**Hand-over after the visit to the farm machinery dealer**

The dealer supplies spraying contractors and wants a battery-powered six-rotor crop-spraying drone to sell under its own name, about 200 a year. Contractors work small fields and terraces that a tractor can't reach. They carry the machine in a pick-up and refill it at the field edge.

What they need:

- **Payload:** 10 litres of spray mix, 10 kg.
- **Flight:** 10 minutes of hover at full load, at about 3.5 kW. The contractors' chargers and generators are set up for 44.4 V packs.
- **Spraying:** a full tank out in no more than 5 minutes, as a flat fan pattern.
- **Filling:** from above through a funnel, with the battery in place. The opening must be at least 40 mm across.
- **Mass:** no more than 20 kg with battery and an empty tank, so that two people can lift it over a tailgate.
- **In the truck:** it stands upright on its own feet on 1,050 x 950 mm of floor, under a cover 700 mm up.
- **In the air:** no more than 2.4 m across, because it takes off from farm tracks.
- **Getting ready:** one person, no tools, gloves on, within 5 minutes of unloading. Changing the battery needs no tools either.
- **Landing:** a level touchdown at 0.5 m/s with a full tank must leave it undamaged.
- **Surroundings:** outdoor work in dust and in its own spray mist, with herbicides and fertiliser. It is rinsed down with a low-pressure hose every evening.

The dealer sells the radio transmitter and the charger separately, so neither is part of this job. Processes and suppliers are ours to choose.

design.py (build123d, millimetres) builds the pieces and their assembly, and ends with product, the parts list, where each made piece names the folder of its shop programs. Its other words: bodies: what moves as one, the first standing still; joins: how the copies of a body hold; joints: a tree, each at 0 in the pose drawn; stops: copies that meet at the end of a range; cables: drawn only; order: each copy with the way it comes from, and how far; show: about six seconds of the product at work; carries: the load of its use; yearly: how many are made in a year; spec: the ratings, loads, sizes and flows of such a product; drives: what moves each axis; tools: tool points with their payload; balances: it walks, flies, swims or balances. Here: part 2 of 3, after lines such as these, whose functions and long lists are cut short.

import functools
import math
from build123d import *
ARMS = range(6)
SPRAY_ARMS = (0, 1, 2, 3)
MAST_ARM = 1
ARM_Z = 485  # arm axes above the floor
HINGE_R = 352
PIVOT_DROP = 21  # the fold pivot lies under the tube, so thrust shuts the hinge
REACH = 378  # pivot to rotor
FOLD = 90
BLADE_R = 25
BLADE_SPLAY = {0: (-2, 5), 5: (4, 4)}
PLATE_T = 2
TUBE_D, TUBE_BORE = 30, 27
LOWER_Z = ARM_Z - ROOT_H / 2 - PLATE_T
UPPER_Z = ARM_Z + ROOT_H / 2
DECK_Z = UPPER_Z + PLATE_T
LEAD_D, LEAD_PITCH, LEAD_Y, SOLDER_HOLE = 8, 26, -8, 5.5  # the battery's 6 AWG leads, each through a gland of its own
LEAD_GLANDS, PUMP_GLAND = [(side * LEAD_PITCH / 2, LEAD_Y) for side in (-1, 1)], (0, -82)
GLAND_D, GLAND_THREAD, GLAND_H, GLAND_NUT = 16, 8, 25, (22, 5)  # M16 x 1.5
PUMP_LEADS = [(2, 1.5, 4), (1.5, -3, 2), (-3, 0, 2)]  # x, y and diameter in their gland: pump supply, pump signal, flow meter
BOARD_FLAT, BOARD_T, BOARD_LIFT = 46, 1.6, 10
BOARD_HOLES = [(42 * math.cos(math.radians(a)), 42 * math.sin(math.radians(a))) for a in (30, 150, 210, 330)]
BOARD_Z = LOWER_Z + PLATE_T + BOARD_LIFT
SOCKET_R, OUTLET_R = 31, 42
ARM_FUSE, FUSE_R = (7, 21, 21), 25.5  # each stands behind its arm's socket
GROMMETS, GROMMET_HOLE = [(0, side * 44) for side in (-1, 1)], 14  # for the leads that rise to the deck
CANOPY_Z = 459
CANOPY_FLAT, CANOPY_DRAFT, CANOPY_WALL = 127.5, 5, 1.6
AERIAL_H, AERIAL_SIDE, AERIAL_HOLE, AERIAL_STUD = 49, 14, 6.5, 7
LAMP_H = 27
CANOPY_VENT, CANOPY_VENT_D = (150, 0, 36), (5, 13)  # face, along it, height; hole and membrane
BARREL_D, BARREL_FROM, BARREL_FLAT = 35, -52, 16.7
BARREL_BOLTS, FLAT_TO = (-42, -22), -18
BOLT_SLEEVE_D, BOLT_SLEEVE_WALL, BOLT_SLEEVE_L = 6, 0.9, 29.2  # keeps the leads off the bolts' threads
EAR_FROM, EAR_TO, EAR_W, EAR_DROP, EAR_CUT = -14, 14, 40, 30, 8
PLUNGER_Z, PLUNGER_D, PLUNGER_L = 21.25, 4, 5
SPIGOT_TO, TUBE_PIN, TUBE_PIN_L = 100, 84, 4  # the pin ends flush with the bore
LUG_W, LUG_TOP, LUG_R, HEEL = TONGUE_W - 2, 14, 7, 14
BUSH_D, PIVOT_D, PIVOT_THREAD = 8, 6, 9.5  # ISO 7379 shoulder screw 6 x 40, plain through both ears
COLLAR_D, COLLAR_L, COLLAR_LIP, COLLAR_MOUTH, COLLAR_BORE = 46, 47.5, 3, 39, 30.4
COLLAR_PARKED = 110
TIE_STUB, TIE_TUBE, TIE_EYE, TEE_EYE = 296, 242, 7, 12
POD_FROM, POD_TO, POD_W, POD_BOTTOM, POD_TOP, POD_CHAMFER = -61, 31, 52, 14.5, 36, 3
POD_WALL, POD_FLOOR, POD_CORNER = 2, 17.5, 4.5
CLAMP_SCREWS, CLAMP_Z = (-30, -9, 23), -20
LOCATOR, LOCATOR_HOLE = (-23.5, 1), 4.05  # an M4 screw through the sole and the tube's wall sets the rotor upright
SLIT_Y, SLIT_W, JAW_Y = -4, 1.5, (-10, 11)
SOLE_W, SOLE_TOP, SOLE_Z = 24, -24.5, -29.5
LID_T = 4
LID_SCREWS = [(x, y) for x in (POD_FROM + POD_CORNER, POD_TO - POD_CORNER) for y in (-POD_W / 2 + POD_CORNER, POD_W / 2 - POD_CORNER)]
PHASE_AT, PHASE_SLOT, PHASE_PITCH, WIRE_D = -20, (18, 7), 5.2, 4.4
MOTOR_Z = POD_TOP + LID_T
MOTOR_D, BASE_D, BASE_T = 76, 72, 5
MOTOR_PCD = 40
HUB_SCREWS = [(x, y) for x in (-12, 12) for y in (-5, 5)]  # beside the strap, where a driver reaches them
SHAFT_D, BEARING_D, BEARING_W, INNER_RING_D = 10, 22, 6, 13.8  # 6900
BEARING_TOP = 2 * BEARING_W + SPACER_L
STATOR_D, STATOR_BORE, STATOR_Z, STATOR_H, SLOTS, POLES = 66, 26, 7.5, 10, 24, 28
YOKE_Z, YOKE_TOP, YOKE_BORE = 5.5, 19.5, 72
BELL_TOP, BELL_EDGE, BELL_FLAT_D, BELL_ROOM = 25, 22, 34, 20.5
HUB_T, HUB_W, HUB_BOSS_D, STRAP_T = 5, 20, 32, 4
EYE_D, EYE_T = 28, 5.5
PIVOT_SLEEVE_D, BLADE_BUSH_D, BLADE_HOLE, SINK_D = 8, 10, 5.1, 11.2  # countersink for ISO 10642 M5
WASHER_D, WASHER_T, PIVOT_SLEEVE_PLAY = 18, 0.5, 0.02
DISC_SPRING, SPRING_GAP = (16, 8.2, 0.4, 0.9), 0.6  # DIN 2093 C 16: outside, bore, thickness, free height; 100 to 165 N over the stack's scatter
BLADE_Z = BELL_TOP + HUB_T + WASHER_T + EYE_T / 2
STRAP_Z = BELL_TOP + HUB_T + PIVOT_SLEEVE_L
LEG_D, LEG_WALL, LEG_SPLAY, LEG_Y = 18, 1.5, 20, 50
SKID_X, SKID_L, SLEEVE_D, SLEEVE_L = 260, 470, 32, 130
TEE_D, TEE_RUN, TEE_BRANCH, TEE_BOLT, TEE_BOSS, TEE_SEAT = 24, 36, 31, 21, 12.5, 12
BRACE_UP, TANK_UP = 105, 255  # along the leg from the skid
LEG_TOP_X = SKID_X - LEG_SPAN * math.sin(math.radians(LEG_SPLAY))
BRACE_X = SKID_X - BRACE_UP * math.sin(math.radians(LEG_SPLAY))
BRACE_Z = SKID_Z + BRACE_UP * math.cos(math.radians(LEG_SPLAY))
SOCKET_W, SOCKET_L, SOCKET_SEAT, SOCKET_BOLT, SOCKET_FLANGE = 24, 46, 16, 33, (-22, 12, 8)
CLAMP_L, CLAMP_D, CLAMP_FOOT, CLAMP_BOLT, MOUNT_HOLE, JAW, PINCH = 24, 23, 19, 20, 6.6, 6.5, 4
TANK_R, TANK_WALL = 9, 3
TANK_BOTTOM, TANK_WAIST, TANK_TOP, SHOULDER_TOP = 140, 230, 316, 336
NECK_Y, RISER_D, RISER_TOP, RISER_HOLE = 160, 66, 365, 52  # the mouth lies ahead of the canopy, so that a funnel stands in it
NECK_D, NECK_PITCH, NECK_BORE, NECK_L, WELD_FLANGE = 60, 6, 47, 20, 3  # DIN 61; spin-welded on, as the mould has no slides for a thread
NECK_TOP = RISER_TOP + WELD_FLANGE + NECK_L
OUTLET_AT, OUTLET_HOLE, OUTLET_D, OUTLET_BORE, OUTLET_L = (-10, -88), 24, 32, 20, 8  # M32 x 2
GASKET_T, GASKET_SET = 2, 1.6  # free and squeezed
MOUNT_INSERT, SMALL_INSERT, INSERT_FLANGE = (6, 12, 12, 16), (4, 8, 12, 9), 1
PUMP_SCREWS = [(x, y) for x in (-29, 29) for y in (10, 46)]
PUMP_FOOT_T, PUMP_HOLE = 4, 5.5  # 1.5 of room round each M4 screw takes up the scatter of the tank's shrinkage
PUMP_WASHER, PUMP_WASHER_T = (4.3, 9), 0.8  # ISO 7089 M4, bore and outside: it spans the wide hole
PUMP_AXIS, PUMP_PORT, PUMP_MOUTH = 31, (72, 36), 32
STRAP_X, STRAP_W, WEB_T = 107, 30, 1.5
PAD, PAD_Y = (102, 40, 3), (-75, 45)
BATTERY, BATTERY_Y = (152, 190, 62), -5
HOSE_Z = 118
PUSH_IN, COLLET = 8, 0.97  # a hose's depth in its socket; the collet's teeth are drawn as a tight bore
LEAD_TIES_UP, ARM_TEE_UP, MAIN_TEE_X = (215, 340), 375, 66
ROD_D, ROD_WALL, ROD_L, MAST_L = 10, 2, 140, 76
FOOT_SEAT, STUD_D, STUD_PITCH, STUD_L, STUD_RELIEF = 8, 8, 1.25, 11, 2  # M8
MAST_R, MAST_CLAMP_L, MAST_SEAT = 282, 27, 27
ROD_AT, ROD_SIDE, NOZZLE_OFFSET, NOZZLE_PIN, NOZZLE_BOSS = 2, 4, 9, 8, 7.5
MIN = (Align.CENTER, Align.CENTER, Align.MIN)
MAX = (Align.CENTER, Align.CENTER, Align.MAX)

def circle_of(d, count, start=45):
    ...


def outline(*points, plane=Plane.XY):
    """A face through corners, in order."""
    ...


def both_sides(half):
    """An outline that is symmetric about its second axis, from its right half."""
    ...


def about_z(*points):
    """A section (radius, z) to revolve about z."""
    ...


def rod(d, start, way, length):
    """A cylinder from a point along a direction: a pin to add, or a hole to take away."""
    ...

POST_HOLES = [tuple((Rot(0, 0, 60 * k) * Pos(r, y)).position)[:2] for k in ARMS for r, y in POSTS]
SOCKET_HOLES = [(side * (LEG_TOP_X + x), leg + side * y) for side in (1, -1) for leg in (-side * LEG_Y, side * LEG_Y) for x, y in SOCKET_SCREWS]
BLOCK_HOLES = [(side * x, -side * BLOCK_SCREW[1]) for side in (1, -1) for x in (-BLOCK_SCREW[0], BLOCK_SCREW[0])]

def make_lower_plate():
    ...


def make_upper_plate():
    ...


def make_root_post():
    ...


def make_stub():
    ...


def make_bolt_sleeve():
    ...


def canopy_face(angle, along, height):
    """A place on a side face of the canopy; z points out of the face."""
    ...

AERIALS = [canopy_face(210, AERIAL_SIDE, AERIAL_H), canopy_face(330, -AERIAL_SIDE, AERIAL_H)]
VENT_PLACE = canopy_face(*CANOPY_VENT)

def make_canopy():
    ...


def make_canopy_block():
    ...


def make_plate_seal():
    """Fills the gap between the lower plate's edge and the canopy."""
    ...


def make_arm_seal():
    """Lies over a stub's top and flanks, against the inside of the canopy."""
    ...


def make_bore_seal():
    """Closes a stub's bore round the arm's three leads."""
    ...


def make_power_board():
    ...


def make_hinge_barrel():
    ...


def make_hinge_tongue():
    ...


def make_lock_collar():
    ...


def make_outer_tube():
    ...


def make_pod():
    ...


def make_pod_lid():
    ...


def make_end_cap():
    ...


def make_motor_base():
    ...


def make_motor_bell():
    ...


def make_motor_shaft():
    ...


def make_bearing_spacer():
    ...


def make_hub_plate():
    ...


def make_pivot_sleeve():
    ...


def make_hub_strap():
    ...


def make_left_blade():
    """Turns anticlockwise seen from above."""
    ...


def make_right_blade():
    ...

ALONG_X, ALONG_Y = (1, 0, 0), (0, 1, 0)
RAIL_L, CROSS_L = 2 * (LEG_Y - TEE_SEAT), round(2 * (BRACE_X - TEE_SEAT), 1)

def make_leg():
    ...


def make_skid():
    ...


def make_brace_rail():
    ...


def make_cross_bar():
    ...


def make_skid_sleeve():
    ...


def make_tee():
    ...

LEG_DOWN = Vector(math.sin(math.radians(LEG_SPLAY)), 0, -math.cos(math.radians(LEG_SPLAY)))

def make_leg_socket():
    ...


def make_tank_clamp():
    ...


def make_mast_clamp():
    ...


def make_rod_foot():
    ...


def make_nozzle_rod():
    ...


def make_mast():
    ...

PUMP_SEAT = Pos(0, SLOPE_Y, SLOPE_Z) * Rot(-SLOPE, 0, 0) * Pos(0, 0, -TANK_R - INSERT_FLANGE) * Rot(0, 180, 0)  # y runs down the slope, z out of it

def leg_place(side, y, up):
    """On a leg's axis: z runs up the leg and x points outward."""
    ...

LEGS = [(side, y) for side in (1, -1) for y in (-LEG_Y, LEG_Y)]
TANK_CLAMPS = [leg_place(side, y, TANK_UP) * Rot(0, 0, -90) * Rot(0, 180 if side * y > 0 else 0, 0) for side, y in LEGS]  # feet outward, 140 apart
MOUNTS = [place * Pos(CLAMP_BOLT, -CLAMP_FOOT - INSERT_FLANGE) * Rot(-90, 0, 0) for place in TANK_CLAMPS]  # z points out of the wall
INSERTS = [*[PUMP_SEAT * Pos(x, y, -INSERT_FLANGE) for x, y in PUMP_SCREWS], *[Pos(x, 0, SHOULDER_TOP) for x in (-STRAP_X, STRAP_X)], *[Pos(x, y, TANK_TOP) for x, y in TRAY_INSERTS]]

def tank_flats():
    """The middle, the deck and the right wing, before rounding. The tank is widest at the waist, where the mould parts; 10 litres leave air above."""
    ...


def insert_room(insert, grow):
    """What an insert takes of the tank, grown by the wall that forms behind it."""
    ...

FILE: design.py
@functools.cache
def tank_body(inset=0.0):
    middle, deck, wing = (offset(flats, TANK_R - inset, kind=Kind.ARC) for flats in tank_flats())
    r, foot, top = RISER_D / 2 - inset, TANK_WAIST + 10, RISER_TOP - inset
    rooms = [place * insert_room(insert, inset) for insert, places in ((MOUNT_INSERT, MOUNTS), (SMALL_INSERT, INSERTS)) for place in places]
    with BuildPart() as body:
        add([middle, deck, wing, wing.mirror(Plane.YZ)])
        revolve(Pos(0, NECK_Y) * about_z((0, foot), (r + 2.5, foot), (r, top), (0, top)), Axis((0, NECK_Y, 0), (0, 0, 1)))
        add(rooms, mode=Mode.SUBTRACT)
    return body.part


def make_tank():
    outside, inside = tank_body(), tank_body(TANK_WALL)
    with BuildPart() as tank:
        add(outside)
        add(inside, mode=Mode.SUBTRACT)
        for place, d in (((0, NECK_Y, RISER_TOP), RISER_HOLE), ((*OUTLET_AT, TANK_BOTTOM), OUTLET_HOLE)):
            with Locations(place):
                Cylinder(d / 2, 10, mode=Mode.SUBTRACT)
    return tank.part


def make_battery_pad():
    with BuildPart() as pad:
        with BuildSketch():
            RectangleRounded(*PAD[:2], 2)
        extrude(amount=PAD[2])
    return pad.part


# ================================================================ Bought parts

def screw(d, length, head, key):
    """A socket screw from the outline of its head, (radius, z) from the face that bears."""
    top = head[-1][1]
    with BuildPart() as part:
        revolve(about_z((0, -length), (0.39 * d, -length), (d / 2, -length + 0.11 * d), (d / 2, 0), *head, (0, top)), Axis.Z)
        with BuildSketch(Plane.XY.offset(top)):
            RegularPolygon(key / 2, 6, major_radius=False)
        extrude(amount=-0.55 * top, mode=Mode.SUBTRACT)
    return part.part


@functools.cache
def cap_screw(d, length):
    r, key = {3: (2.75, 2.5), 4: (3.5, 3), 6: (5, 5)}[d]
    return screw(d, length, [(r, 0), (r, 0.9 * d), (r - 0.09 * d, d)], key)


@functools.cache
def button_screw(d, length):
    r, h, key = {3: (2.85, 1.65, 2), 4: (3.8, 2.2, 2.5), 5: (4.75, 2.75, 3), 6: (5.25, 3.3, 4)}[d]
    return screw(d, length, [(r, 0), (r, 0.15 * h), (0.9 * r, 0.4 * h), (0.7 * r, 0.75 * h), (0.47 * r, h)], key)


def make_blade_screw():
    length, head, key = 25, (SINK_D - 5) / 2, 3
    with BuildPart() as part:
        revolve(about_z((0, -length), (2, -length), (2.5, 0.5 - length), (2.5, -head), (SINK_D / 2, 0), (0, 0)), Axis.Z)
        with BuildSketch():
            RegularPolygon(key / 2, 6, major_radius=False)
        extrude(amount=-2.3, mode=Mode.SUBTRACT)
    return part.part


def make_pivot_bolt():
    blank = screw(5, EAR_W + PIVOT_THREAD, [(5, 0), (5, 4), (4.5, 4.5)], 3)
    with BuildPart() as bolt:
        add(blank)
        Cylinder(PIVOT_D / 2 - 0.01, EAR_W, align=MAX)
    return bolt.part


@functools.cache
def lock_nut(d):
    flats, hexagon, height = {3: (5.5, 2.4, 4), 4: (7, 3.2, 5), 5: (8, 4.7, 6.2)}[d]
    with BuildPart() as nut:
        with BuildSketch():
            RegularPolygon(flats / 2, 6, major_radius=False)
        extrude(amount=hexagon)
        revolve(about_z((0, hexagon), (0.47 * flats, hexagon), (0.4 * flats, height), (0, height)), Axis.Z)
        Cylinder(d / 2, height, align=MIN, mode=Mode.SUBTRACT)
    return nut.part


def turned(*points):
    with BuildPart() as part:
        revolve(about_z(*points), Axis.Z)
    return part.part


def ring(bore, d, height, z=0):
    return turned((bore / 2, z), (d / 2, z), (d / 2, z + height), (bore / 2, z + height))


def make_disc_spring():
    """At its free height."""
    d, bore, t, height = DISC_SPRING
    return turned((bore / 2, height - t), (d / 2, 0), (d / 2, t), (bore / 2, height))


def make_grommet():
    r, bore = GROMMET_HOLE / 2, GROMMET_HOLE / 2 - 2
    return turned((bore, -1.5), (r + 2, -1.5), (r + 2, 0), (r, 0), (r, PLATE_T), (r + 2, PLATE_T), (r + 2, PLATE_T + 1.5), (bore, PLATE_T + 1.5))


def make_pivot_bush():
    bore, r = PIVOT_D / 2 + 0.02, BUSH_D / 2 + 0.02
    return turned((bore, -7), (r, -7), (r, 0), (6, 0), (6, 1), (bore, 1))


def make_plunger():
    with BuildPart() as plunger:
        revolve(about_z((0, -PLUNGER_L), (PLUNGER_D / 2, -PLUNGER_L), (PLUNGER_D / 2, 0), (2.3, 0), (2.3, 1), (0, 1)), Axis.Z)
        with Locations((0, 0, 0.3)):
            Sphere(1.5)
    return plunger.part


def o_ring(bore):
    """With a cord of 2, at its free size."""
    with BuildPart() as cord:
        Torus(bore / 2 + 1, 1)
    return cord.part


def eye_drop(tube, eye):
    return (tube + eye) / 2 + 2.5


def clip_tie(tube, eye):
    """A band round a tube along x, with an eye under it."""
    with BuildPart() as tie:
        with BuildSketch(Plane.YZ):
            Circle(tube / 2 + 1)
            with Locations((0, -eye_drop(tube, eye))):
                Circle(eye / 2 + 2)
                Circle(eye / 2, mode=Mode.SUBTRACT)
            Circle(tube / 2, mode=Mode.SUBTRACT)
        extrude(amount=2, both=True)
    return tie.part


def make_stator():
    with BuildPart() as stator:
        with BuildSketch(Plane.XY.offset(STATOR_Z)):
            Circle(STATOR_D / 2)
            Circle(STATOR_D / 2 - 1.5, mode=Mode.SUBTRACT)
            with PolarLocations(STATOR_D / 2, SLOTS, 180 / SLOTS):
                Rectangle(6, 2, mode=Mode.SUBTRACT)
            with PolarLocations(24, SLOTS):
                Rectangle(16, 2.8)
            Circle(17.5)
            Circle(STATOR_BORE / 2, mode=Mode.SUBTRACT)
        extrude(amount=STATOR_H)
        with BuildSketch(Plane.XY.offset(STATOR_Z - 2)):  # the coils
            with PolarLocations(0, SLOTS):
                Polygon((18.5, -2.1), (30.5, -3.5), (30.5, 3.5), (18.5, 2.1), align=None)
        extrude(amount=STATOR_H + 4)
    return stator.part


def make_magnet_ring():
    with BuildPart() as rotor:
        with BuildSketch(Plane.XY.offset(YOKE_Z)):
            Circle(MOTOR_D / 2)
            Circle(YOKE_BORE / 2, mode=Mode.SUBTRACT)
        extrude(amount=YOKE_TOP - YOKE_Z)
        with BuildSketch(Plane.XY.offset(STATOR_Z - 0.5)):
            with PolarLocations(STATOR_D / 2 + 0.5, POLES):
                Rectangle(2.8, 6, align=(Align.MIN, Align.CENTER))
        extrude(amount=STATOR_H)
    return rotor.part


ESC_FROM, ESC_END, ESC_W, ESC_H, ESC_LEAD_Z = -50, 2, 38, 12, 26


def make_speed_controller():
    with BuildPart() as unit:
        with BuildSketch(Plane.XY.offset(POD_FLOOR)):
            with Locations(((ESC_FROM + ESC_END) / 2, 0)):
                RectangleRounded(ESC_END - ESC_FROM, ESC_W, 3)
        extrude(amount=ESC_H)
    return unit.part


def tank_insert(thread, d, depth, flange):
    floor = 1 - depth
    return turned((0, -depth), (d / 2, -depth), (d / 2, 0), (flange / 2, 0), (flange / 2, INSERT_FLANGE), (thread / 2, INSERT_FLANGE), (thread / 2, floor), (0, floor))


def weld_neck(hole, bore, d, length):
    """A threaded spin-weld fitting, from the wall's outside: pilot, flange and thread."""
    top, flange = WELD_FLANGE + length, d / 2 + 3
    return turned((bore / 2, -TANK_WALL), (hole / 2, -TANK_WALL), (hole / 2, 0), (flange, 0), (flange, WELD_FLANGE), (d / 2, WELD_FLANGE), (d / 2, top - 0.5), (d / 2 - 0.5, top), (bore / 2, top))


def gasket(bore, d):
    """At its free thickness, on the end of a neck."""
    return ring(bore, d - 1, GASKET_T, GASKET_SET - GASKET_T)


def make_filler_cap():
    """From the neck's top; the boss in its middle holds the vent valve."""
    r, skirt, top = NECK_D / 2, 1 - NECK_L, GASKET_SET + 3
    with BuildPart() as cap:
        revolve(about_z((1, GASKET_SET), (r, GASKET_SET), (r, skirt), (r + 4, skirt), (r + 3.5, top - 2), (r + 2, top), (7, top), (6, top + 4), (1, top + 4)), Axis.Z)
        with PolarLocations(r + 4, 18):
            with Locations((0, 0, skirt + 1)):
                Box(3, 3, NECK_L - 1, align=MIN)
    return cap.part


OUTLET_MOUTH, METER_MOUTH, FITTING_MOUTH = 26, 28, 18
OUTLET_END = WELD_FLANGE + OUTLET_L


def socket_for(hose, mouth, inward):
    return rod(hose * COLLET, mouth, inward, PUSH_IN)


def make_tank_outlet():
    """A screw cap with a swivel elbow and the strainer's cage; unscrewed, it drains the tank. The mesh over the windows is left off"""
    down, r, seat, rim, cage = TANK_BOTTOM - HOSE_Z, OUTLET_D / 2, -OUTLET_END - GASKET_SET, -WELD_FLANGE - 1, 36
    with BuildPart() as outlet:
        revolve(about_z((0, -down - 9), (9, -down - 9), (9, seat - 3), (r + 3, seat - 3), (r + 3, rim), (r, rim), (r, seat), (8, seat), (8, cage), (0, cage)), Axis.Z)
        with PolarLocations(r + 3, 12, 15):  # grip ribs
            with Locations((0, 0, rim)):
                Box(2, 3, 9, align=MAX)
        add(rod(17, (0, 0, -down), (-1, 0, 0), OUTLET_MOUTH))
        add([rod(12, (0, 0, -down), (0, 0, 1), down + cage - 2), rod(9, (0, 0, -down), (-1, 0, 0), OUTLET_MOUTH), socket_for(12, (-OUTLET_MOUTH, 0, -down), ALONG_X)], mode=Mode.SUBTRACT)
        with PolarLocations(7, 4):  # windows
            Box(6, 6, cage - 4, align=MIN, mode=Mode.SUBTRACT)
    return outlet.part


def make_pump():
    port_y, port_z = PUMP_PORT
    on_axis = lambda d, start, length: rod(d, (0, start, PUMP_AXIS), ALONG_Y, length)
    with BuildPart() as pump:
        add([on_axis(37, 8, 2), on_axis(40, 10, 43)])  # the motor
        with BuildSketch(Plane.XY.offset(PUMP_AXIS)):  # the head
            with Locations((0, port_y)):
                RectangleRounded(42, 38, 7)
        extrude(amount=20, both=True)
        add(rod(28, (0, port_y, PUMP_AXIS), (0, 0, 1), 23))
        for x, y in circle_of(39, 4):
            add(rod(6, (x, port_y + y, PUMP_AXIS), (0, 0, 1), 22.5))
        for side in (-1, 1):  # feet and ports
            extrude(outline(*[(side * x, z) for x, z in ((19, 0), (35, 0), (35, PUMP_FOOT_T), (23, PUMP_FOOT_T), (23, PUMP_AXIS + 3), (19, PUMP_AXIS + 3))], plane=Plane.XZ.offset(-4)), 48, dir=ALONG_Y)
            add(rod(16, (0, port_y, port_z), (side, 0, 0), PUMP_MOUTH))
        for side, hose in ((-1, 8), (1, 12)):
            add([rod(0.7 * hose, (side * 14, port_y, port_z), (side, 0, 0), PUMP_MOUTH), socket_for(hose, (side * PUMP_MOUTH, port_y, port_z), (-side, 0, 0))], mode=Mode.SUBTRACT)
        add([on_axis(23, 16, 32), on_axis(6.1, 12, 75), on_axis(22, port_y - 7, 14), rod(2, (0, port_y, PUMP_AXIS), (0, 0, -1), 20)], mode=Mode.SUBTRACT)
        with Locations(*PUMP_SCREWS):
            Cylinder(PUMP_HOLE / 2, PUMP_FOOT_T, align=MIN, mode=Mode.SUBTRACT)
    return pump.part


def make_pump_rotor():
    with BuildPart() as rotor:
        add([rod(6, (0, 12.1, PUMP_AXIS), ALONG_Y, 74.8), rod(22, (0, 18, PUMP_AXIS), ALONG_Y, 28), rod(17, (0, PUMP_PORT[0] - 4, PUMP_AXIS + 1.5), ALONG_Y, 8)])  # shaft, magnets, eccentric
    return rotor.part


def push_fitting(reach, *ports):
    """A push-in hose fitting; a port is a hose's diameter and its way."""
    d = max(hose for hose, _ in ports)
    with BuildPart() as fitting:
        Sphere(d / 2 + 2.5)
        for _, way in ports:
            add([rod(d + 4, (0, 0, 0), way, reach - 2), rod(d + 6, Vector(way).normalized() * (reach - 2), way, 2)])
        Sphere(d / 2 - 0.5, mode=Mode.SUBTRACT)
        for hose, way in ports:
            add([rod(hose - 2, (0, 0, 0), way, reach), socket_for(hose, Vector(way) * reach, -Vector(way))], mode=Mode.SUBTRACT)
    return fitting.part


def make_flow_meter():
    with BuildPart() as meter:
        Cylinder(16, 18)
        with PolarLocations(16, 4, 45):
            Cylinder(3, 16)
        add(rod(16, (-METER_MOUTH, 0, 0), ALONG_X, 2 * METER_MOUTH))
        add([rod(8, (-METER_MOUTH, 0, 0), ALONG_X, 2 * METER_MOUTH), rod(24, (0, 0, -5), (0, 0, 1), 10)], mode=Mode.SUBTRACT)
        add([socket_for(12, (side * METER_MOUTH, 0, 0), (-side, 0, 0)) for side in (-1, 1)], mode=Mode.SUBTRACT)
    return meter.part


NOZZLE_INLET = (-2, -14, 4)


def make_nozzle():
    """From the rod's end, spraying along -z: socket, anti-drip valve and outlet."""
    x, y, z = NOZZLE_INLET
    with BuildPart() as nozzle:
        add([rod(14, (0, 0, -4), (0, 0, 1), 18), rod(19, (NOZZLE_OFFSET, 0, -2), (0, 0, -1), 16), rod(15, (-4, 0, -3), ALONG_X, 24), rod(20, (20, 0, -1), ALONG_X, 12)])
        add([rod(10, (x, 0, -4), (0, -1, 0), -y), rod(10, (x, y, -9), (0, 0, 1), z + 9)])
        add(rod(7, (0, -NOZZLE_BOSS, NOZZLE_PIN), ALONG_Y, 2 * NOZZLE_BOSS))
        add([rod(ROD_D + 0.2, (0, 0, 0), (0, 0, 1), 14), rod(3.4, (0, -NOZZLE_BOSS, NOZZLE_PIN), ALONG_Y, 2 * NOZZLE_BOSS), socket_for(6, NOZZLE_INLET, (0, 0, -1))], mode=Mode.SUBTRACT)
        add([rod(4, (x, y, -4), (0, 0, 1), z + 4), rod(4, (x, 0, -4), (0, -1, 0), -y), rod(4, (x, 0, -4), ALONG_X, 24), rod(4, (NOZZLE_OFFSET, 0, -4), (0, 0, -1), 14)], mode=Mode.SUBTRACT)
    return nozzle.part


def make_spray_tip():
    with BuildPart() as tip:
        revolve(about_z((2, 0), (10.5, 0), (10.5, -9), (7, -13), (4, -13), (3, -18), (0.6, -18), (0.6, -15), (2, -13)), Axis.Z)
        with Locations((0, 0, -5)):
            Box(4, 29, 9)
        add(rod(4, (0, 0, 0), (0, 0, -1), 10), mode=Mode.SUBTRACT)
    return tip.part


def cased(length, width, height, corner=3):
    """A module in a moulded case."""
    with BuildPart() as case:
        with BuildSketch():
            RectangleRounded(length, width, corner)
        extrude(amount=height)
        chamfer(case.edges().group_by(Axis.Z)[-1], 1)
    return case.part


CONTROLLER, MODULE, MODULE_Y = (72, 46, 19), (42, 32, 13), 78


def make_flight_controller():
    case = cased(*CONTROLLER)
    with BuildPart() as unit:
        add(case)
        with Locations((0, 0, 10)):
            with GridLocations(CONTROLLER[0], 12, 2, 3):
                Box(2, 9, 5)  # sockets
            with GridLocations(12, CONTROLLER[1], 5, 2):
                Box(9, 2, 5)
    return unit.part


def make_status_lamp():
    case = cased(19, 19, 7, 4)
    with BuildPart() as lamp:
        add(case)
        add([rod(5, (0, 0, 7), (0, 0, 1), 1), rod(5, (0, -9, 3.5), (0, -1, 0), 7)])
    return lamp.part


def make_aerial():
    return turned((0, -AERIAL_STUD), (3, -AERIAL_STUD), (3, 0), (4.5, 0), (4.5, 10), (3.4, 12), (2.4, 66), (1.4, 68), (0, 68))


def make_aerial_nut():
    with BuildPart() as nut:
        with BuildSketch():
            RegularPolygon(10 / 2, 6, major_radius=False)
            Circle(6 / 2, mode=Mode.SUBTRACT)
        extrude(amount=3.2)
    return nut.part


def make_satellite_antenna():
    return turned((0, 0), (ROD_D / 2 + 0.05, 0), (ROD_D / 2 + 0.05, -8), (7, -8), (7, -1), (20, 1), (25, 4), (25, 8), (22, 11), (12, 13), (0, 13.5))


def plug_body(length, width, height):
    """A keyed plug or socket along x, with two corners off on one side; what slides inside its mate is left off"""
    key = 0.3 * height
    with BuildPart() as plug:
        extrude(outline((-width / 2, 0), (width / 2 - key, 0), (width / 2, key), (width / 2, height - key), (width / 2 - key, height), (-width / 2, height), plane=Plane.YZ), length)
    return plug.part


ARM_PLUG, SMALL_PLUG, MAIN_PLUG = (16, 15.5, 8.2), (9, 10.2, 5.2), (52, 32, 16)


def gland(*leads):
    """Hangs under a plate at z = 0; its seal closes on each lead (x, y, diameter)."""
    with BuildPart() as body:
        revolve(about_z((0, GLAND_THREAD), (GLAND_D / 2, GLAND_THREAD), (GLAND_D / 2, -5.5), (10.5, -5.5), (10.5, -19), (7.5, -GLAND_H), (0, -GLAND_H)), Axis.Z)
        with BuildSketch():
            RegularPolygon(19 / 2, 6, major_radius=False, rotation=30)
        extrude(amount=-3.5)
        add([rod(d, (x, y, -GLAND_H), (0, 0, 1), GLAND_H + GLAND_THREAD) for x, y, d in leads], mode=Mode.SUBTRACT)
    return body.part


def make_gland_nut():
    with BuildPart() as nut:
        with BuildSketch():
            RegularPolygon(GLAND_NUT[0] / 2, 6, major_radius=False, rotation=30)
            Circle(GLAND_D / 2, mode=Mode.SUBTRACT)
        extrude(amount=GLAND_NUT[1])
    return nut.part


def make_lead_bush():
    length, width = PHASE_SLOT
    with BuildPart() as bush:
        for grow, z, height in ((0, -LID_T, LID_T + BASE_T), (2, -LID_T - 1, 1)):
            with BuildSketch(Plane.XY.offset(z)):
                SlotOverall(length + grow, width + grow, rotation=90)
                with GridLocations(0, PHASE_PITCH, 1, 3):
                    Circle(WIRE_D / 2, mode=Mode.SUBTRACT)
            extrude(amount=height)
    return bush.part


def make_board_standoff():
    with BuildPart() as standoff:
        with BuildSketch():
            RegularPolygon(5.5 / 2, 6, major_radius=False)
            Circle(3 / 2, mode=Mode.SUBTRACT)
        extrude(amount=BOARD_LIFT)
    return standoff.part


def make_battery():
    width, length, height = BATTERY
    with BuildPart() as battery:
        with BuildSketch(Plane.XZ):  # two six-cell blocks in one wrap
            with Locations((-width / 4, 0), (width / 4, 0)):
                RectangleRounded(width / 2, height, 5, align=(Align.CENTER, Align.MIN))
            with Locations((0, 2)):
                Rectangle(20, height - 4, align=(Align.CENTER, Align.MIN))
        extrude(amount=length / 2, both=True)
        with Locations((0, -BATTERY_Y, height)):  # the strap lies between these lugs, so that the pack can't slide out
            with GridLocations(width - 36, STRAP_W + 7, 2, 2):
                Box(20, 5, 5, align=MIN)
        with BuildSketch(Plane.XY.offset(height - 20)):  # the handle
            with Locations((0, -length / 2)):
                RectangleRounded(96, 56, 12)
                RectangleRounded(88, 48, 8, mode=Mode.SUBTRACT)
        extrude(amount=14)
    return battery.part


BATTERY_TOP = TANK_TOP + PAD[2] + BATTERY[2]


def make_battery_strap():
    foot, corner = SHOULDER_TOP + INSERT_FLANGE, BATTERY[0] / 2
    under = [(STRAP_X + 9, foot), (STRAP_X - 8, foot), (corner + 0.6, BATTERY_TOP - 3.2), (corner - 3.5, BATTERY_TOP)]
    over = [(STRAP_X + 9, foot + WEB_T), (STRAP_X - 7.2, foot + WEB_T), (corner + 1.8, BATTERY_TOP - 2.2), (corner - 3, BATTERY_TOP + WEB_T)]
    with BuildPart() as strap:
        extrude(outline(*both_sides(under), *reversed(both_sides(over)), plane=Plane.XZ), STRAP_W / 2, both=True)
        with Locations((30, 0, BATTERY_TOP + WEB_T)):
            Box(26, STRAP_W + 6, 5, align=MIN)  # buckle
        with Locations((-STRAP_X, 0, foot), (STRAP_X, 0, foot)):
            Cylinder(4.5 / 2, WEB_T, align=MIN, mode=Mode.SUBTRACT)
    return strap.part


# ================================================================ Where the copies stand

ARM = [Rot(0, 0, 60 * k) * Pos(0, 0, ARM_Z) for k in ARMS]
HINGE = [place * Pos(HINGE_R, 0, 0) for place in ARM]
OUTER = [place * Pos(0, 0, -PIVOT_DROP) * Rot(0, FOLD, 0) * Pos(0, 0, PIVOT_DROP) for place in HINGE]
POD = [place * Pos(REACH, 0, 0) for place in OUTER]
MOTOR = [place * Pos(0, 0, MOTOR_Z) for place in POD]
BLADE_TURN = [[180 + splay for splay in BLADE_SPLAY.get(k, (0, 0))] for k in ARMS]
BLADE = [[MOTOR[k] * Pos(0, y, BLADE_Z) * Rot(0, 0, turn) for y, turn in zip((BLADE_R, -BLADE_R), BLADE_TURN[k])] for k in ARMS]
PIVOTS = [place * Pos(0, y, 0) for place in MOTOR for y in (BLADE_R, -BLADE_R)]
TO_X, TO_Y, FROM_Y, OVER = Rot(0, 90, 0), Rot(-90, 0, 0), Rot(90, 0, 0), Rot(180, 0, 0)  # turn z to +x, +y, -y and -z

ROD_FOOT = [POD[k] * Pos(ROD_AT, ROD_SIDE, SOLE_Z) * OVER for k in SPRAY_ARMS]
NOZZLE = [place * Pos(0, 0, FOOT_SEAT + ROD_L) * OVER for place in ROD_FOOT]
MAST_CLAMP = ARM[MAST_ARM] * Pos(MAST_R, 0, 0) * Rot(0, -90, 0)
MAST_FOOT = MAST_CLAMP * Pos(MAST_SEAT, 0, 0) * TO_X
STUB_TIES = [ARM[k] * Pos(MAST_R - 40 if k == MAST_ARM else TIE_STUB, 0, 0) for k in SPRAY_ARMS]
CANOPY = Pos(0, 0, CANOPY_Z)
LAMP = CANOPY * canopy_face(270, 0, LAMP_H) * Pos(0, 0, 0.05)  # on adhesive film
BOARD_TOP = BOARD_Z + BOARD_T

ON_LEG = Rot(0, 90, 0) * Rot(0, 0, 90)  # a tee whose run is level and whose branch points up the leg
SKID_TEES = [leg_place(side, y, 0) * ON_LEG for side, y in LEGS]
LEG_TEES = [leg_place(side, y, BRACE_UP) * Rot(0, 90, 0) * Rot(0, 0, 180 if side * y > 0 else 0) for side, y in LEGS]
RAIL_TEES = [Rot(0, 0, turn) * Pos(BRACE_X, 0, BRACE_Z) * Rot(0, 0, 90) for turn in (0, 180)]
TEES = SKID_TEES + LEG_TEES + RAIL_TEES
SOCKETS = [Rot(0, 0, 0 if side > 0 else 180) * Pos(LEG_TOP_X, side * y, LOWER_Z) for side, y in LEGS]
GEAR_BOLTS = [*[(place * Pos(0, y, -TEE_BOSS) * OVER, 2 * TEE_BOSS) for place in TEES for y in (0, TEE_BOLT)],
              *[(place * Pos(LEG_DOWN * SOCKET_BOLT) * Pos(0, -SOCKET_W / 2, 0) * FROM_Y, SOCKET_W) for place in SOCKETS]]
SIDES = [leg_place(side, 0, 0) for side in (1, -1)]

METER = Pos(-92, OUTLET_AT[1], HOSE_Z)
ELBOW = Pos(MAIN_TEE_X, *tuple((PUMP_SEAT * Pos(0, *PUMP_PORT)).position)[1:])
METER_HOSE_L = OUTLET_AT[0] - OUTLET_MOUTH - METER.position.X - METER_MOUTH + 2 * PUSH_IN
ELBOW_HOSE_L = MAIN_TEE_X - FITTING_MOUTH - PUMP_MOUTH + 2 * PUSH_IN
SUCTION_ENDS = (METER * Pos(PUSH_IN - METER_MOUTH, 0, 0)).position, (PUMP_SEAT * Pos(PUMP_MOUTH - PUSH_IN, *PUMP_PORT)).position
TIE_DROP, TEE_DROP, EYE_OUT = eye_drop(TUBE_D, TIE_EYE), eye_drop(LEG_D, TEE_EYE), Rot(0, -90, 0)
MAIN_TEE = Pos(MAIN_TEE_X, -TEE_DROP, BRACE_Z)
ARM_TEES = [leg_place(side, LEG_Y, ARM_TEE_UP) * Pos(TEE_DROP, 0, 0) * Rot(0, 0, 0 if side > 0 else 180) for side in (1, -1)]
TEE_TIES = [Pos(MAIN_TEE_X + 11, 0, BRACE_Z) * TO_Y, *[leg_place(side, LEG_Y, ARM_TEE_UP - 11) * EYE_OUT for side in (1, -1)]]
LEAD_TIES = {side: [leg_place(side, -LEG_Y, up) * Rot(0, 0, -30 * side) * EYE_OUT for up in LEAD_TIES_UP] for side in (1, -1)}
COUPLINGS = [POD[k] * Pos(-29, -12, -102) * Rot(0, 46, 0) for k in SPRAY_ARMS]
PLUG_X, PLUG_Y, PLUG_Z, PLUG_PITCH = -18, -142, 354, 14
BATTERY_PLUG = Pos(PLUG_X, PLUG_Y, PLUG_Z) * Rot(0, -90, 0) * Rot(90, 0, 0) * Pos(0, 0, -MAIN_PLUG[2] / 2)
CHARGE_PLUG = Pos(86, -178, 312) * Rot(-22, 0, 0) * Rot(0, 180, 0) * Rot(0, -90, 0) * Rot(90, 0, 0)
SMALL_SOCKETS = [Pos(0, y, BOARD_TOP) * Rot(0, -90, 0) * Rot(90, 0, 0) * Pos(0, 0, -SMALL_PLUG[2] / 2) for y in (OUTLET_R, -OUTLET_R)]


def make_suction_hose():
    """Half a turn from the flow meter to the pump."""
    start, end = SUCTION_ENDS
    bend_x = start.X - PUSH_IN - 4
    with BuildPart() as hose:
        with BuildLine() as path:
            Line(start, (bend_x, start.Y, start.Z))
            TangentArc((bend_x, start.Y, start.Z), (bend_x, end.Y, end.Z), tangent=(-1, 0, 0))
            Line((bend_x, end.Y, end.Z), end)
        with BuildSketch(Plane(start, z_dir=ALONG_X)):
            Circle(12 / 2)
            Circle(8 / 2, mode=Mode.SUBTRACT)
        sweep(path=path.line)
    return hose.part


def copies(piece, places):
    return [place * piece for place in places]


def around(frames, *places):
    return [frame * place for frame in frames for place in places]


if __name__ == "__main__":
    assembly = Compound(children=[
        Pos(0, 0, LOWER_Z) * make_lower_plate(),  # Lower plate-1
        Pos(0, 0, LOWER_Z) * make_plate_seal(),  # Plate seal-1
        Pos(0, 0, UPPER_Z) * make_upper_plate(),  # Upper plate-1
        *copies(make_grommet(), [Pos(x, y, UPPER_Z) for x, y in GROMMETS]),  # Grommet
        *copies(make_stub(), ARM),  # Stub
        *copies(make_arm_seal(), ARM),  # Arm seal
        *copies(make_bore_seal(), ARM),  # Bore seal
        *copies(make_root_post(), [Pos(x, y, LOWER_Z + PLATE_T) for x, y in POST_HOLES]),  # Root post
        *copies(button_screw(4, 10), [*[Pos(x, y, LOWER_Z) * OVER for x, y in POST_HOLES], *[Pos(x, y, DECK_Z) for x, y in POST_HOLES]]),  # Root screw
        CANOPY * make_canopy(),  # Canopy-1
        CANOPY * VENT_PLACE * Pos(0, 0, -CANOPY_WALL) * OVER * turned((0, 0), (CANOPY_VENT_D[1] / 2, 0), (CANOPY_VENT_D[1] / 2, 0.5), (0, 0.5)),  # Canopy vent-1
        *copies(make_canopy_block(), [Pos(0, 0, LOWER_Z + PLATE_T) * Rot(0, 0, turn) for turn in (270, 90)]),  # Canopy block
        *copies(ring(3, 4, 4, -4), [Pos(x, y, LOWER_Z + PLATE_T) * OVER for x, y in BLOCK_HOLES]),  # Canopy insert
        *copies(button_screw(3, 6), [Pos(x, y, LOWER_Z) * OVER for x, y in BLOCK_HOLES]),  # Canopy screw
        LAMP * make_status_lamp(),  # Status lamp-1
        *copies(make_aerial(), around([CANOPY], *AERIALS)),  # Aerial
        *copies(make_aerial_nut(), [CANOPY * place * Pos(0, 0, -CANOPY_WALL) * OVER for place in AERIALS]),  # Aerial nut
        Pos(0, 0, BOARD_Z) * make_power_board(),  # Power board-1
        *copies(make_board_standoff(), [Pos(x, y, BOARD_Z - BOARD_LIFT) for x, y in BOARD_HOLES]),  # Board standoff
        *copies(button_screw(3, 6), [*[Pos(x, y, LOWER_Z) * OVER for x, y in BOARD_HOLES], *[Pos(x, y, BOARD_TOP) for x, y in BOARD_HOLES]]),  # Board screw
        *copies(plug_body(*ARM_PLUG), around(ARM, Pos(SOCKET_R, 0, BOARD_TOP - ARM_Z))),  # Arm socket
        *copies(cased(*ARM_FUSE, 2), around(ARM, Pos(FUSE_R, 0, BOARD_TOP - ARM_Z))),  # Arm fuse
        *copies(plug_body(*ARM_PLUG), around(ARM, Pos(SOCKET_R + ARM_PLUG[0], 0, BOARD_TOP - ARM_Z))),  # Arm plug
        *copies(plug_body(*SMALL_PLUG), SMALL_SOCKETS),  # Small socket
        *copies(plug_body(*SMALL_PLUG), around(SMALL_SOCKETS, Pos(SMALL_PLUG[0], 0, 0))),  # Small plug
        *copies(gland((0, 0, LEAD_D)), [Pos(x, y, LOWER_Z) for x, y in LEAD_GLANDS]),  # Lead gland
        Pos(*PUMP_GLAND, LOWER_Z) * gland(*PUMP_LEADS),  # Pump gland-1
        *copies(make_gland_nut(), [Pos(x, y, LOWER_Z + PLATE_T) for x, y in (*LEAD_GLANDS, PUMP_GLAND)]),  # Gland nut
        Pos(0, 0, DECK_Z) * make_flight_controller(),  # Flight controller-1
        Pos(0, MODULE_Y, DECK_Z) * cased(*MODULE),  # Power module-1
        Pos(0, -MODULE_Y, DECK_Z) * cased(*MODULE),  # Receiver-1
        MAST_CLAMP * make_mast_clamp(),  # Mast clamp-1
        MAST_FOOT * Pos(0, 0, FOOT_SEAT) * make_mast(),  # Mast-1
        MAST_FOOT * Pos(0, 0, FOOT_SEAT + MAST_L) * make_satellite_antenna(),  # Satellite antenna-1
        *copies(make_hinge_barrel(), HINGE),  # Hinge barrel
        *copies(make_bolt_sleeve(), around(HINGE, *[Pos(x, -BOLT_SLEEVE_L / 2, 0) * TO_Y for x in BARREL_BOLTS])),  # Bolt sleeve
        *copies(button_screw(4, 40), around(HINGE, *[Pos(x, -BARREL_FLAT, 0) * FROM_Y for x in BARREL_BOLTS])),  # Barrel bolt
        *copies(lock_nut(4), around(HINGE, *[Pos(x, BARREL_FLAT, 0) * TO_Y for x in BARREL_BOLTS])),  # Barrel nut
        *copies(make_plunger(), around(HINGE, Pos(EAR_TO, 0, PLUNGER_Z) * TO_X)),  # Collar plunger
        *copies(make_pivot_bolt(), around(HINGE, Pos(0, -EAR_W / 2, -PIVOT_DROP) * FROM_Y)),  # Pivot bolt
        *copies(lock_nut(5), around(HINGE, Pos(0, EAR_W / 2, -PIVOT_DROP) * TO_Y)),  # Pivot nut
        *copies(make_hinge_tongue(), OUTER),  # Hinge tongue
        *copies(make_pivot_bush(), around(OUTER, Pos(0, LUG_W / 2, -PIVOT_DROP) * TO_Y, Pos(0, -LUG_W / 2, -PIVOT_DROP) * FROM_Y)),  # Pivot bush
        *copies(make_outer_tube(), OUTER),  # Outer tube
        *copies(turned((0, 0), (1.2, 0), (1.5, 0.3), (1.5, TUBE_PIN_L - 0.3), (1.2, TUBE_PIN_L), (0, TUBE_PIN_L)), around(OUTER, Pos(TUBE_PIN, TUBE_D / 2, 0) * FROM_Y)),  # Tube pin
        *copies(make_lock_collar(), around(OUTER, Pos(COLLAR_PARKED, 0, 0) * TO_X)),  # Lock collar
        *copies(o_ring(TUBE_D - 1), around(OUTER, Pos(COLLAR_PARKED + COLLAR_L + 0.95, 0, 0) * TO_X)),  # Collar stop
        *copies(make_pod(), POD),  # Pod
        *copies(cap_screw(3, 16), around(POD, *[Pos(x, JAW_Y[0], CLAMP_Z) * FROM_Y for x in CLAMP_SCREWS])),  # Pod screw
        *copies(button_screw(4, 20), around(POD, Pos(*LOCATOR, SOLE_Z) * OVER)),  # Locating screw
        *copies(make_end_cap(), around(POD, Pos(POD_TO, 0, 0) * TO_X)),  # End cap
        *copies(make_speed_controller(), POD),  # Speed controller
        *copies(make_pod_lid(), around(POD, Pos(0, 0, POD_TOP))),  # Pod lid
        *copies(cap_screw(3, 25), around(POD, *[Pos(x, y, POD_BOTTOM) * OVER for x, y in LID_SCREWS])),  # Lid screw
        *copies(make_motor_base(), MOTOR),  # Motor base
        *copies(button_screw(4, 8), around(MOTOR, *[Pos(x, y, -LID_T) * OVER for x, y in circle_of(MOTOR_PCD, 4)])),  # Motor screw
        *copies(make_lead_bush(), around(MOTOR, Pos(PHASE_AT, 0, 0))),  # Lead bush
        *copies(make_stator(), MOTOR),  # Stator
        *copies(ring(14.4, BEARING_D, BEARING_W), around(MOTOR, Pos(0, 0, BEARING_TOP - BEARING_W), Pos())),  # Bearing outer ring
        *copies(ring(SHAFT_D, INNER_RING_D, BEARING_W), around(MOTOR, Pos(0, 0, BEARING_TOP - BEARING_W), Pos())),  # Bearing inner ring
        *copies(make_bearing_spacer(), around(MOTOR, Pos(0, 0, BEARING_W))),  # Bearing spacer
        *copies(make_magnet_ring(), MOTOR),  # Magnet ring
        *copies(make_motor_bell(), MOTOR),  # Motor bell
        *copies(make_motor_shaft(), MOTOR),  # Motor shaft
        *copies(ring(6.4, 12, 1.6), around(MOTOR, Pos(0, 0, -1.6))),  # Shaft washer
        *copies(button_screw(6, 10), around(MOTOR, Pos(0, 0, -1.6) * OVER)),  # Shaft screw
        *copies(make_hub_plate(), around(MOTOR, Pos(0, 0, BELL_TOP))),  # Hub plate

        *copies(cap_screw(3, 10), around(MOTOR, *[Pos(x, y, BELL_TOP + HUB_T) for x, y in HUB_SCREWS])),  # Hub screw
        *copies(make_left_blade(), sum(BLADE[1::2], [])),  # Left blade
        *copies(make_right_blade(), sum(BLADE[0::2], [])),  # Right blade
        *copies(ring(PIVOT_SLEEVE_D + 0.02, BLADE_BUSH_D, EYE_T - 0.2, 0.1 - EYE_T / 2), sum(BLADE, [])),  # Blade bush
        *copies(make_pivot_sleeve(), around(PIVOTS, Pos(0, 0, BELL_TOP + HUB_T))),  # Pivot sleeve
        *copies(ring(DISC_SPRING[1], WASHER_D, WASHER_T), around(PIVOTS, Pos(0, 0, BELL_TOP + HUB_T), Pos(0, 0, BLADE_Z + EYE_T / 2))),  # Blade washer
        *copies(make_disc_spring(), around(PIVOTS, Pos(0, 0, BLADE_Z + EYE_T / 2 + WASHER_T))),  # Disc spring
        *copies(make_hub_strap(), around(MOTOR, Pos(0, 0, STRAP_Z))),  # Hub strap
        *copies(make_blade_screw(), around(PIVOTS, Pos(0, 0, BELL_TOP) * OVER)),  # Blade screw
        *copies(lock_nut(5), around(PIVOTS, Pos(0, 0, STRAP_Z + STRAP_T))),  # Blade nut
        *copies(make_rod_foot(), [*ROD_FOOT, MAST_FOOT]),  # Rod foot
        *copies(make_nozzle_rod(), around(ROD_FOOT, Pos(0, 0, FOOT_SEAT))),  # Nozzle rod
        *copies(make_nozzle(), NOZZLE),  # Nozzle body
        *copies(button_screw(3, 20), around(NOZZLE, Pos(0, -NOZZLE_BOSS, NOZZLE_PIN) * FROM_Y)),  # Nozzle screw
        *copies(lock_nut(3), around(NOZZLE, Pos(0, NOZZLE_BOSS, NOZZLE_PIN) * TO_Y)),  # Nozzle nut
        *copies(make_spray_tip(), around(NOZZLE, Pos(NOZZLE_OFFSET, 0, -18))),  # Spray tip
        *copies(clip_tie(TUBE_D, TIE_EYE), [*STUB_TIES, *[OUTER[k] * Pos(TIE_TUBE, 0, 0) for k in SPRAY_ARMS]]),  # Hose tie
        *copies(push_fitting(15, (6, ALONG_X), (6, (-1, 0, 0))), COUPLINGS),  # Hose coupling
        *copies(make_leg_socket(), SOCKETS),  # Leg socket
        *copies(button_screw(4, 8), [Pos(x, y, LOWER_Z + PLATE_T) for x, y in SOCKET_HOLES]),  # Socket screw
        *copies(make_leg(), [leg_place(side, y, TEE_SEAT) for side, y in LEGS]),  # Leg
        *copies(make_skid(), around(SIDES, Pos(0, -SKID_L / 2, 0) * TO_Y)),  # Skid
        *copies(make_skid_sleeve(), around(SIDES, Pos(0, SKID_L / 2 - SLEEVE_L, 0) * TO_Y, Pos(0, SLEEVE_L - SKID_L / 2, 0) * FROM_Y)),  # Skid sleeve
        *copies(make_brace_rail(), around(SIDES, Pos(0, -RAIL_L / 2, BRACE_UP) * TO_Y)),  # Brace rail
        Pos(-CROSS_L / 2, 0, BRACE_Z) * TO_X * make_cross_bar(),  # Cross bar-1
        *copies(make_tee(), TEES),  # Tee
        *copies(button_screw(3, 30), [place for place, _ in GEAR_BOLTS]),  # Gear bolt
        *copies(lock_nut(3), [place * Pos(0, 0, -grip) * OVER for place, grip in GEAR_BOLTS]),  # Gear nut
        Pos() * make_tank(),  # Tank-1
        *copies(tank_insert(*MOUNT_INSERT), MOUNTS),  # Mount insert
        *copies(tank_insert(*SMALL_INSERT), INSERTS),  # Blind insert
        *copies(make_tank_clamp(), TANK_CLAMPS),  # Tank clamp
        *copies(cap_screw(3, 12), [*around(TANK_CLAMPS, Pos(-CLAMP_D / 2 - PINCH, JAW, 0) * TO_Y), MAST_CLAMP * Pos(-BARREL_D / 2 - PINCH, JAW, 0) * TO_Y]),  # Clamp screw
        *copies(button_screw(6, 12), around(MOUNTS, Pos(0, 0, INSERT_FLANGE + 4))),  # Mount screw
        *copies(ring(*PUMP_WASHER, PUMP_WASHER_T), around(INSERTS[:4], Pos(0, 0, INSERT_FLANGE + PUMP_FOOT_T))),  # Pump washer
        *copies(button_screw(4, 12), [*around(INSERTS[:4], Pos(0, 0, INSERT_FLANGE + PUMP_FOOT_T + PUMP_WASHER_T)), *around(INSERTS[4:6], Pos(0, 0, INSERT_FLANGE + WEB_T))]),  # Tank screw
        Pos(0, NECK_Y, RISER_TOP) * weld_neck(RISER_HOLE, NECK_BORE, NECK_D, NECK_L),  # Filler neck-1
        Pos(0, NECK_Y, NECK_TOP) * make_filler_cap(),  # Filler cap-1
        Pos(0, NECK_Y, NECK_TOP) * gasket(NECK_BORE, NECK_D),  # Cap seal-1
        Pos(*OUTLET_AT, TANK_BOTTOM) * OVER * weld_neck(OUTLET_HOLE, OUTLET_BORE, OUTLET_D, OUTLET_L),  # Outlet neck-1
        Pos(*OUTLET_AT, TANK_BOTTOM - OUTLET_END) * OVER * gasket(OUTLET_BORE, OUTLET_D),  # Outlet seal-1
        Pos(*OUTLET_AT, TANK_BOTTOM) * make_tank_outlet(),  # Tank outlet-1
        PUMP_SEAT * make_pump(),  # Pump-1
        PUMP_SEAT * make_pump_rotor(),  # Pump rotor-1
        METER * make_flow_meter(),  # Flow meter-1
        METER * Pos(METER_MOUTH - PUSH_IN, 0, 0) * TO_X * ring(8, 12, METER_HOSE_L),  # Meter hose-1
        Pos() * make_suction_hose(),  # Suction hose-1
        ELBOW * Pos(PUSH_IN - FITTING_MOUTH - ELBOW_HOSE_L, 0, 0) * TO_X * ring(5.5, 8, ELBOW_HOSE_L),  # Elbow hose-1
        ELBOW * push_fitting(FITTING_MOUTH, (8, (-1, 0, 0)), (8, ALONG_Y)),  # Hose elbow-1
        MAIN_TEE * push_fitting(FITTING_MOUTH, (8, ALONG_X), (8, (-1, 0, 0)), (8, (0, -1, 0))),  # Main tee-1
        *copies(push_fitting(FITTING_MOUTH, (8, (0, 0, -1)), (6, (0, 0, 1)), (6, ALONG_Y)), ARM_TEES),  # Arm tee
        *copies(clip_tie(LEG_D, TEE_EYE), TEE_TIES),  # Tee tie
        *copies(clip_tie(LEG_D, TIE_EYE), LEAD_TIES[1] + LEAD_TIES[-1]),  # Lead tie
        *copies(make_battery_pad(), [Pos(0, y, TANK_TOP) for y in PAD_Y]),  # Battery pad
        Pos(0, BATTERY_Y, TANK_TOP + PAD[2]) * make_battery(),  # Battery-1
        Pos() * make_battery_strap(),  # Battery strap-1
        BATTERY_PLUG * plug_body(*MAIN_PLUG),  # Battery plug-1
        CHARGE_PLUG * plug_body(34, 28, 12),  # Charging plug-1
    ])


# ================================================================ The product

def made(name, material, finish, **more):
    return name, {"folder": name.lower().replace(" ", "_"), "material": material, "finish": finish, **more}


def bought(name, what, finish=None, grams=None, **more):
    return name, {"bought": what, **({"finish": finish} if finish else {}), **({"grams": grams} if grams else {}), **more}


def thread(male, d, pitch, start, end):
    return {"male": male, "d": d, "pitch": pitch, "from": list(start), "to": list(end)}


ALU, CAST_ALU, NYLON = "aluminium 6061-T6", "aluminium A380", "PA6-GF30"
BLACK, BLACK_METAL, SILVER, STEEL, HOSE = "black plastic", "#202124 anodised", "aluminium", "stainless steel", "#dfe3dc plastic"
MOTOR_KIT = "frameless brushless outrunner motor 6610, 24 slots, 28 poles, 150 rpm/V, 44.4 V 1400 W"
PUMP_UNIT = "brushless diaphragm pump with motor and driver, 44.4 V 60 W, 5 l/min, 3.5 bar, IP67"
CAP_UNIT = "screw cap DIN 61 with vent valve and flat gasket"
OUTLET_UNIT = "screw-on tank outlet M32 x 2 with flat gasket, 50 mesh strainer and swivel elbow for 12 mm hose"
NOZZLE_UNIT = "flat fan spray nozzle 110-015 with 100 mesh tip strainer and anti-drip valve"
GLAND_THREADS = [thread(True, GLAND_D, 1.5, (0, 0, 0), (0, 0, GLAND_THREAD))]

# Screws without a lock nut are set with medium thread locker. Blade screws are class 10.9; the bearings are sealed on both sides.
pieces = dict([
    made("Lower plate", ALU, BLACK_METAL), made("Upper plate", ALU, BLACK_METAL), made("Stub", CAST_ALU, "black paint"), made("Bolt sleeve", "PA6", BLACK), made("Root post", ALU, SILVER),
    made("Canopy", "ASA", "#f4501e plastic"), made("Canopy block", "ASA", "#f4501e plastic"), made("Power board", "FR4", "green"),
    made("Plate seal", "foam", "#2e2c2a foam"), made("Arm seal", "foam", "#2e2c2a foam"), made("Bore seal", "foam", "#2e2c2a foam"),
    made("Mast clamp", ALU, BLACK_METAL, threads=[thread(False, STUD_D, STUD_PITCH, (MAST_SEAT, 0, 0), (TUBE_D / 2, 0, 0))]), made("Mast", ALU, BLACK_METAL),
    made("Hinge barrel", ALU, BLACK_METAL), made("Hinge tongue", ALU, BLACK_METAL), made("Outer tube", ALU, BLACK_METAL), made("Lock collar", "acetal (POM)", BLACK),
    made("Pod", ALU, SILVER, threads=[thread(False, STUD_D, STUD_PITCH, (ROD_AT, ROD_SIDE, SOLE_Z), (ROD_AT, ROD_SIDE, -TUBE_D / 2))]),
    made("End cap", ALU, SILVER), made("Pod lid", ALU, SILVER),
    made("Motor base", ALU, SILVER), made("Bearing spacer", ALU, SILVER), made("Motor bell", ALU, SILVER), made("Motor shaft", "stainless steel 303", STEEL),
    made("Hub plate", ALU, SILVER), made("Hub strap", ALU, SILVER), made("Pivot sleeve", "stainless steel 303", STEEL), made("Left blade", NYLON, BLACK), made("Right blade", NYLON, BLACK),
    made("Rod foot", ALU, BLACK_METAL, threads=[thread(True, STUD_D, STUD_PITCH, (0, 0, -STUD_RELIEF), (0, 0, -STUD_L))]), made("Nozzle rod", ALU, BLACK_METAL),
    made("Leg socket", ALU, BLACK_METAL), made("Leg", ALU, BLACK_METAL), made("Skid", ALU, BLACK_METAL), made("Skid sleeve", "foam", "#2e2c2a foam"),
    made("Brace rail", ALU, BLACK_METAL), made("Cross bar", ALU, BLACK_METAL), made("Tee", NYLON, BLACK),
    made("Tank", "HDPE", "white plastic"), made("Tank clamp", ALU, BLACK_METAL),
    bought("Root screw", "ISO7380 M4x10", STEEL), bought("Canopy insert", "INSERT M3x4"), bought("Canopy screw", "ISO7380 M3x6", STEEL), bought("Board screw", "ISO7380 M3x6", STEEL),
    bought("Barrel bolt", "ISO7380 M4x40", STEEL), bought("Barrel nut", "ISO10511 M4", STEEL), bought("Pivot nut", "ISO7040 M5", STEEL),
    bought("Pivot bolt", "shoulder screw to ISO 7379, shoulder 6 x 40, thread M5", STEEL, 12, material="stainless steel 304", threads=[thread(True, 5, 0.8, (0, 0, -EAR_W), (0, 0, -EAR_W - PIVOT_THREAD))]),
    bought("Tube pin", "ISO2338 3x4", STEEL), bought("Locating screw", "ISO7380 M4x20", STEEL), bought("Pod screw", "ISO4762 M3x16", STEEL), bought("Lid screw", "ISO4762 M3x25", STEEL), bought("Motor screw", "ISO7380 M4x8", STEEL),
    bought("Bearing outer ring", "BEARING 6900"), bought("Bearing inner ring", "BEARING 6900"), bought("Shaft washer", "ISO7089 M6", STEEL), bought("Shaft screw", "ISO7380 M6x10", STEEL),
    bought("Hub screw", "ISO4762 M3x10", STEEL), bought("Blade screw", "ISO10642 M5x25", "zinc steel"), bought("Blade nut", "ISO7040 M5", "zinc steel"),
    bought("Disc spring", "disc spring DIN 2093 C 16, 16 x 8.2 x 0.4, free height 0.9, 140 N at 0.6", STEEL, 0.5, material="stainless spring steel 301", flexible=True),
    bought("Blade washer", "nylon thrust washer 8.2 x 18 x 0.5", "white plastic", 0.1, material="PA6"), bought("Socket screw", "ISO7380 M4x8", STEEL), bought("Mount screw", "ISO7380 M6x12", STEEL),
    bought("Gear bolt", "ISO7380 M3x30", STEEL), bought("Gear nut", "ISO10511 M3", STEEL), bought("Clamp screw", "ISO4762 M3x12", STEEL), bought("Tank screw", "ISO7380 M4x12", STEEL),
    bought("Collar stop", "ORING 29x2", "black rubber"),
    bought("Blade bush", "sintered bronze bush 8 x 10 x 5.3", "bronze", 1.2, material="sintered bronze"),
    bought("Collar plunger", "press-in ball plunger 4 x 5, stainless", STEEL, 0.5, material="stainless steel 304"),
    bought("Pivot bush", "flanged polymer plain bush 6 x 8 x 8", "dark grey plastic", 0.3, material="acetal (POM)"),
    bought("Hose tie", "hose clip tie for 30 mm tube", BLACK, 1, material="PA6"),
    bought("Tee tie", "nylon cable tie with an eye of 12, band 4 x 1", BLACK, 1, material="PA6", flexible=True),
    bought("Lead tie", "nylon cable tie with an eye of 7, band 4 x 1", BLACK, 1, material="PA6", flexible=True),
    bought("Board standoff", "brass hexagon spacer M3 x 10, tapped through", "brass", 1.6, material="brass C360", threads=[thread(False, 3, 0.5, (0, 0, 0), (0, 0, BOARD_LIFT))]),
    *[bought(name, f"closed-end flanged heat-set insert M{d}, stainless, knurled and grooved", STEEL, grams, material="stainless steel 304", threads=[thread(False, d, pitch, (0, 0, INSERT_FLANGE), (0, 0, 1 - depth))])
      for name, (d, _, depth, _), pitch, grams in (("Mount insert", MOUNT_INSERT, 1, 9), ("Blind insert", SMALL_INSERT, 0.7, 4))],
    bought("Lead gland", "nylon cable gland M16 x 1.5 for a 5 to 10 mm lead, IP68", BLACK, 7, material="PA6", threads=GLAND_THREADS),
    bought("Pump gland", "nylon cable gland M16 x 1.5 with a three-hole seal, IP68", BLACK, 7, material="PA6", threads=GLAND_THREADS),
    bought("Gland nut", "nylon lock nut for a cable gland, M16 x 1.5", BLACK, 1.2, material="PA6", threads=[thread(False, GLAND_D, 1.5, (0, 0, 0), (0, 0, GLAND_NUT[1]))]),
    bought("Grommet", "rubber grommet for a 14 mm hole", "black rubber", 1, material="rubber EPDM"),
    bought("Lead bush", "oblong rubber cable bush 18 x 7 for three wires", "black rubber", 1, material="rubber EPDM"),
    bought("Stator", MOTOR_KIT, "copper", 175), bought("Magnet ring", MOTOR_KIT, "blackened steel", 85),
    bought("Speed controller", "field-oriented speed controller, 44.4 V 60 A, potted in an aluminium tray with its leads, IP67", BLACK, 60),
    bought("Flight controller", "flight controller with inertial sensor and barometer, 5 V 3 W, on foam tape", "dark grey paint", 85),
    bought("Power module", "power module 44.4 V to 5 V 3 A, on foam tape", BLACK, 40), bought("Receiver", "radio receiver 2.4 GHz, 5 V 1 W, on foam tape", BLACK, 20),
    bought("Aerial", "whip aerial 2.4 GHz with SMA bulkhead", BLACK, 7, threads=[thread(True, 6, 0.75, (0, 0, 0), (0, 0, -AERIAL_STUD))]), bought("Aerial nut", "ISO4035 M6x0.75", "brass"),  # SMA's thread is 1/4-36
    bought("Status lamp", "status lamp 5 V 0.5 W", BLACK, 10),
    bought("Canopy vent", "self-adhesive membrane vent 13 mm, repels water and oil", "white plastic", 0.1),
    bought("Arm fuse", "blade fuse 40 A, 80 V, in a solder-in holder", BLACK, 5),
    bought("Satellite antenna", "satellite antenna with compass, 5 V 0.5 W", "white plastic", 40),
    bought("Arm socket", "XT60 connector, 60 A", "yellow plastic", 4), bought("Arm plug", "XT60 connector, 60 A", "yellow plastic", 4),
    bought("Small socket", "XT30 connector, 30 A", "yellow plastic", 1), bought("Small plug", "XT30 connector, 30 A", "yellow plastic", 1),
    bought("Battery", "lithium polymer battery 12S 44.4 V 16 Ah with handle, protection board, 200 A fuse and thermistor", "#26282c plastic", 4200),
    bought("Battery pad", "self-adhesive anti-slip rubber pad 102 x 40 x 3, for polyethylene", "black rubber", 14, material="rubber EPDM"),
    bought("Battery strap", "webbing strap 30 mm with eyelets and buckle", "black fabric", 25, material="fabric"),
    bought("Battery plug", "anti-spark connector pair QS12, 250 A continuous", "#33302a plastic", 80), bought("Charging plug", "charging connector in its cover", BLACK, 20),
    bought("Filler neck", "spin-weld filler neck with DIN 61 thread", "white plastic", 22, material="HDPE", threads=[thread(True, NECK_D, NECK_PITCH, (0, 0, WELD_FLANGE), (0, 0, WELD_FLANGE + NECK_L))]),
    bought("Filler cap", CAP_UNIT, "#c8cc28 plastic", 25, material="HDPE", threads=[thread(False, NECK_D, NECK_PITCH, (0, 0, 1 - NECK_L), (0, 0, GASKET_SET))]),
    bought("Cap seal", CAP_UNIT, "black rubber", 3.5, material="rubber FKM"),
    bought("Outlet neck", "spin-weld tank fitting with M32 x 2 thread", "white plastic", 7, material="HDPE", threads=[thread(True, OUTLET_D, 2, (0, 0, WELD_FLANGE), (0, 0, OUTLET_END))]),
    bought("Tank outlet", OUTLET_UNIT, BLACK, 18, material="PP", threads=[thread(False, OUTLET_D, 2, (0, 0, -WELD_FLANGE - 1), (0, 0, -OUTLET_END - GASKET_SET))]),
    bought("Outlet seal", OUTLET_UNIT, "black rubber", 1.6, material="rubber FKM"),
    bought("Pump", PUMP_UNIT, "#3a3a3e plastic", 320), bought("Pump rotor", PUMP_UNIT, STEEL, 68), bought("Pump washer", "ISO7089 M4", STEEL),
    bought("Flow meter", "turbine flow meter 0.3 to 6 l/min, 5 V", "white plastic", 25, material="acetal (POM)"),
    bought("Hose elbow", "push-in elbow for 8 mm hose", BLACK, 6, material="acetal (POM)"), bought("Main tee", "push-in tee for 8 mm hose", BLACK, 8, material="acetal (POM)"),
    bought("Arm tee", "push-in reducing tee, 8 mm hose to two of 6 mm", BLACK, 8, material="acetal (POM)"),
    bought("Meter hose", "polyurethane hose 12 x 8", HOSE, 3, material="TPU"), bought("Elbow hose", "polyurethane hose 8 x 5.5", HOSE, 1, material="TPU"),
    bought("Suction hose", "polyurethane suction hose 12 x 8", HOSE, 18, material="TPU"),
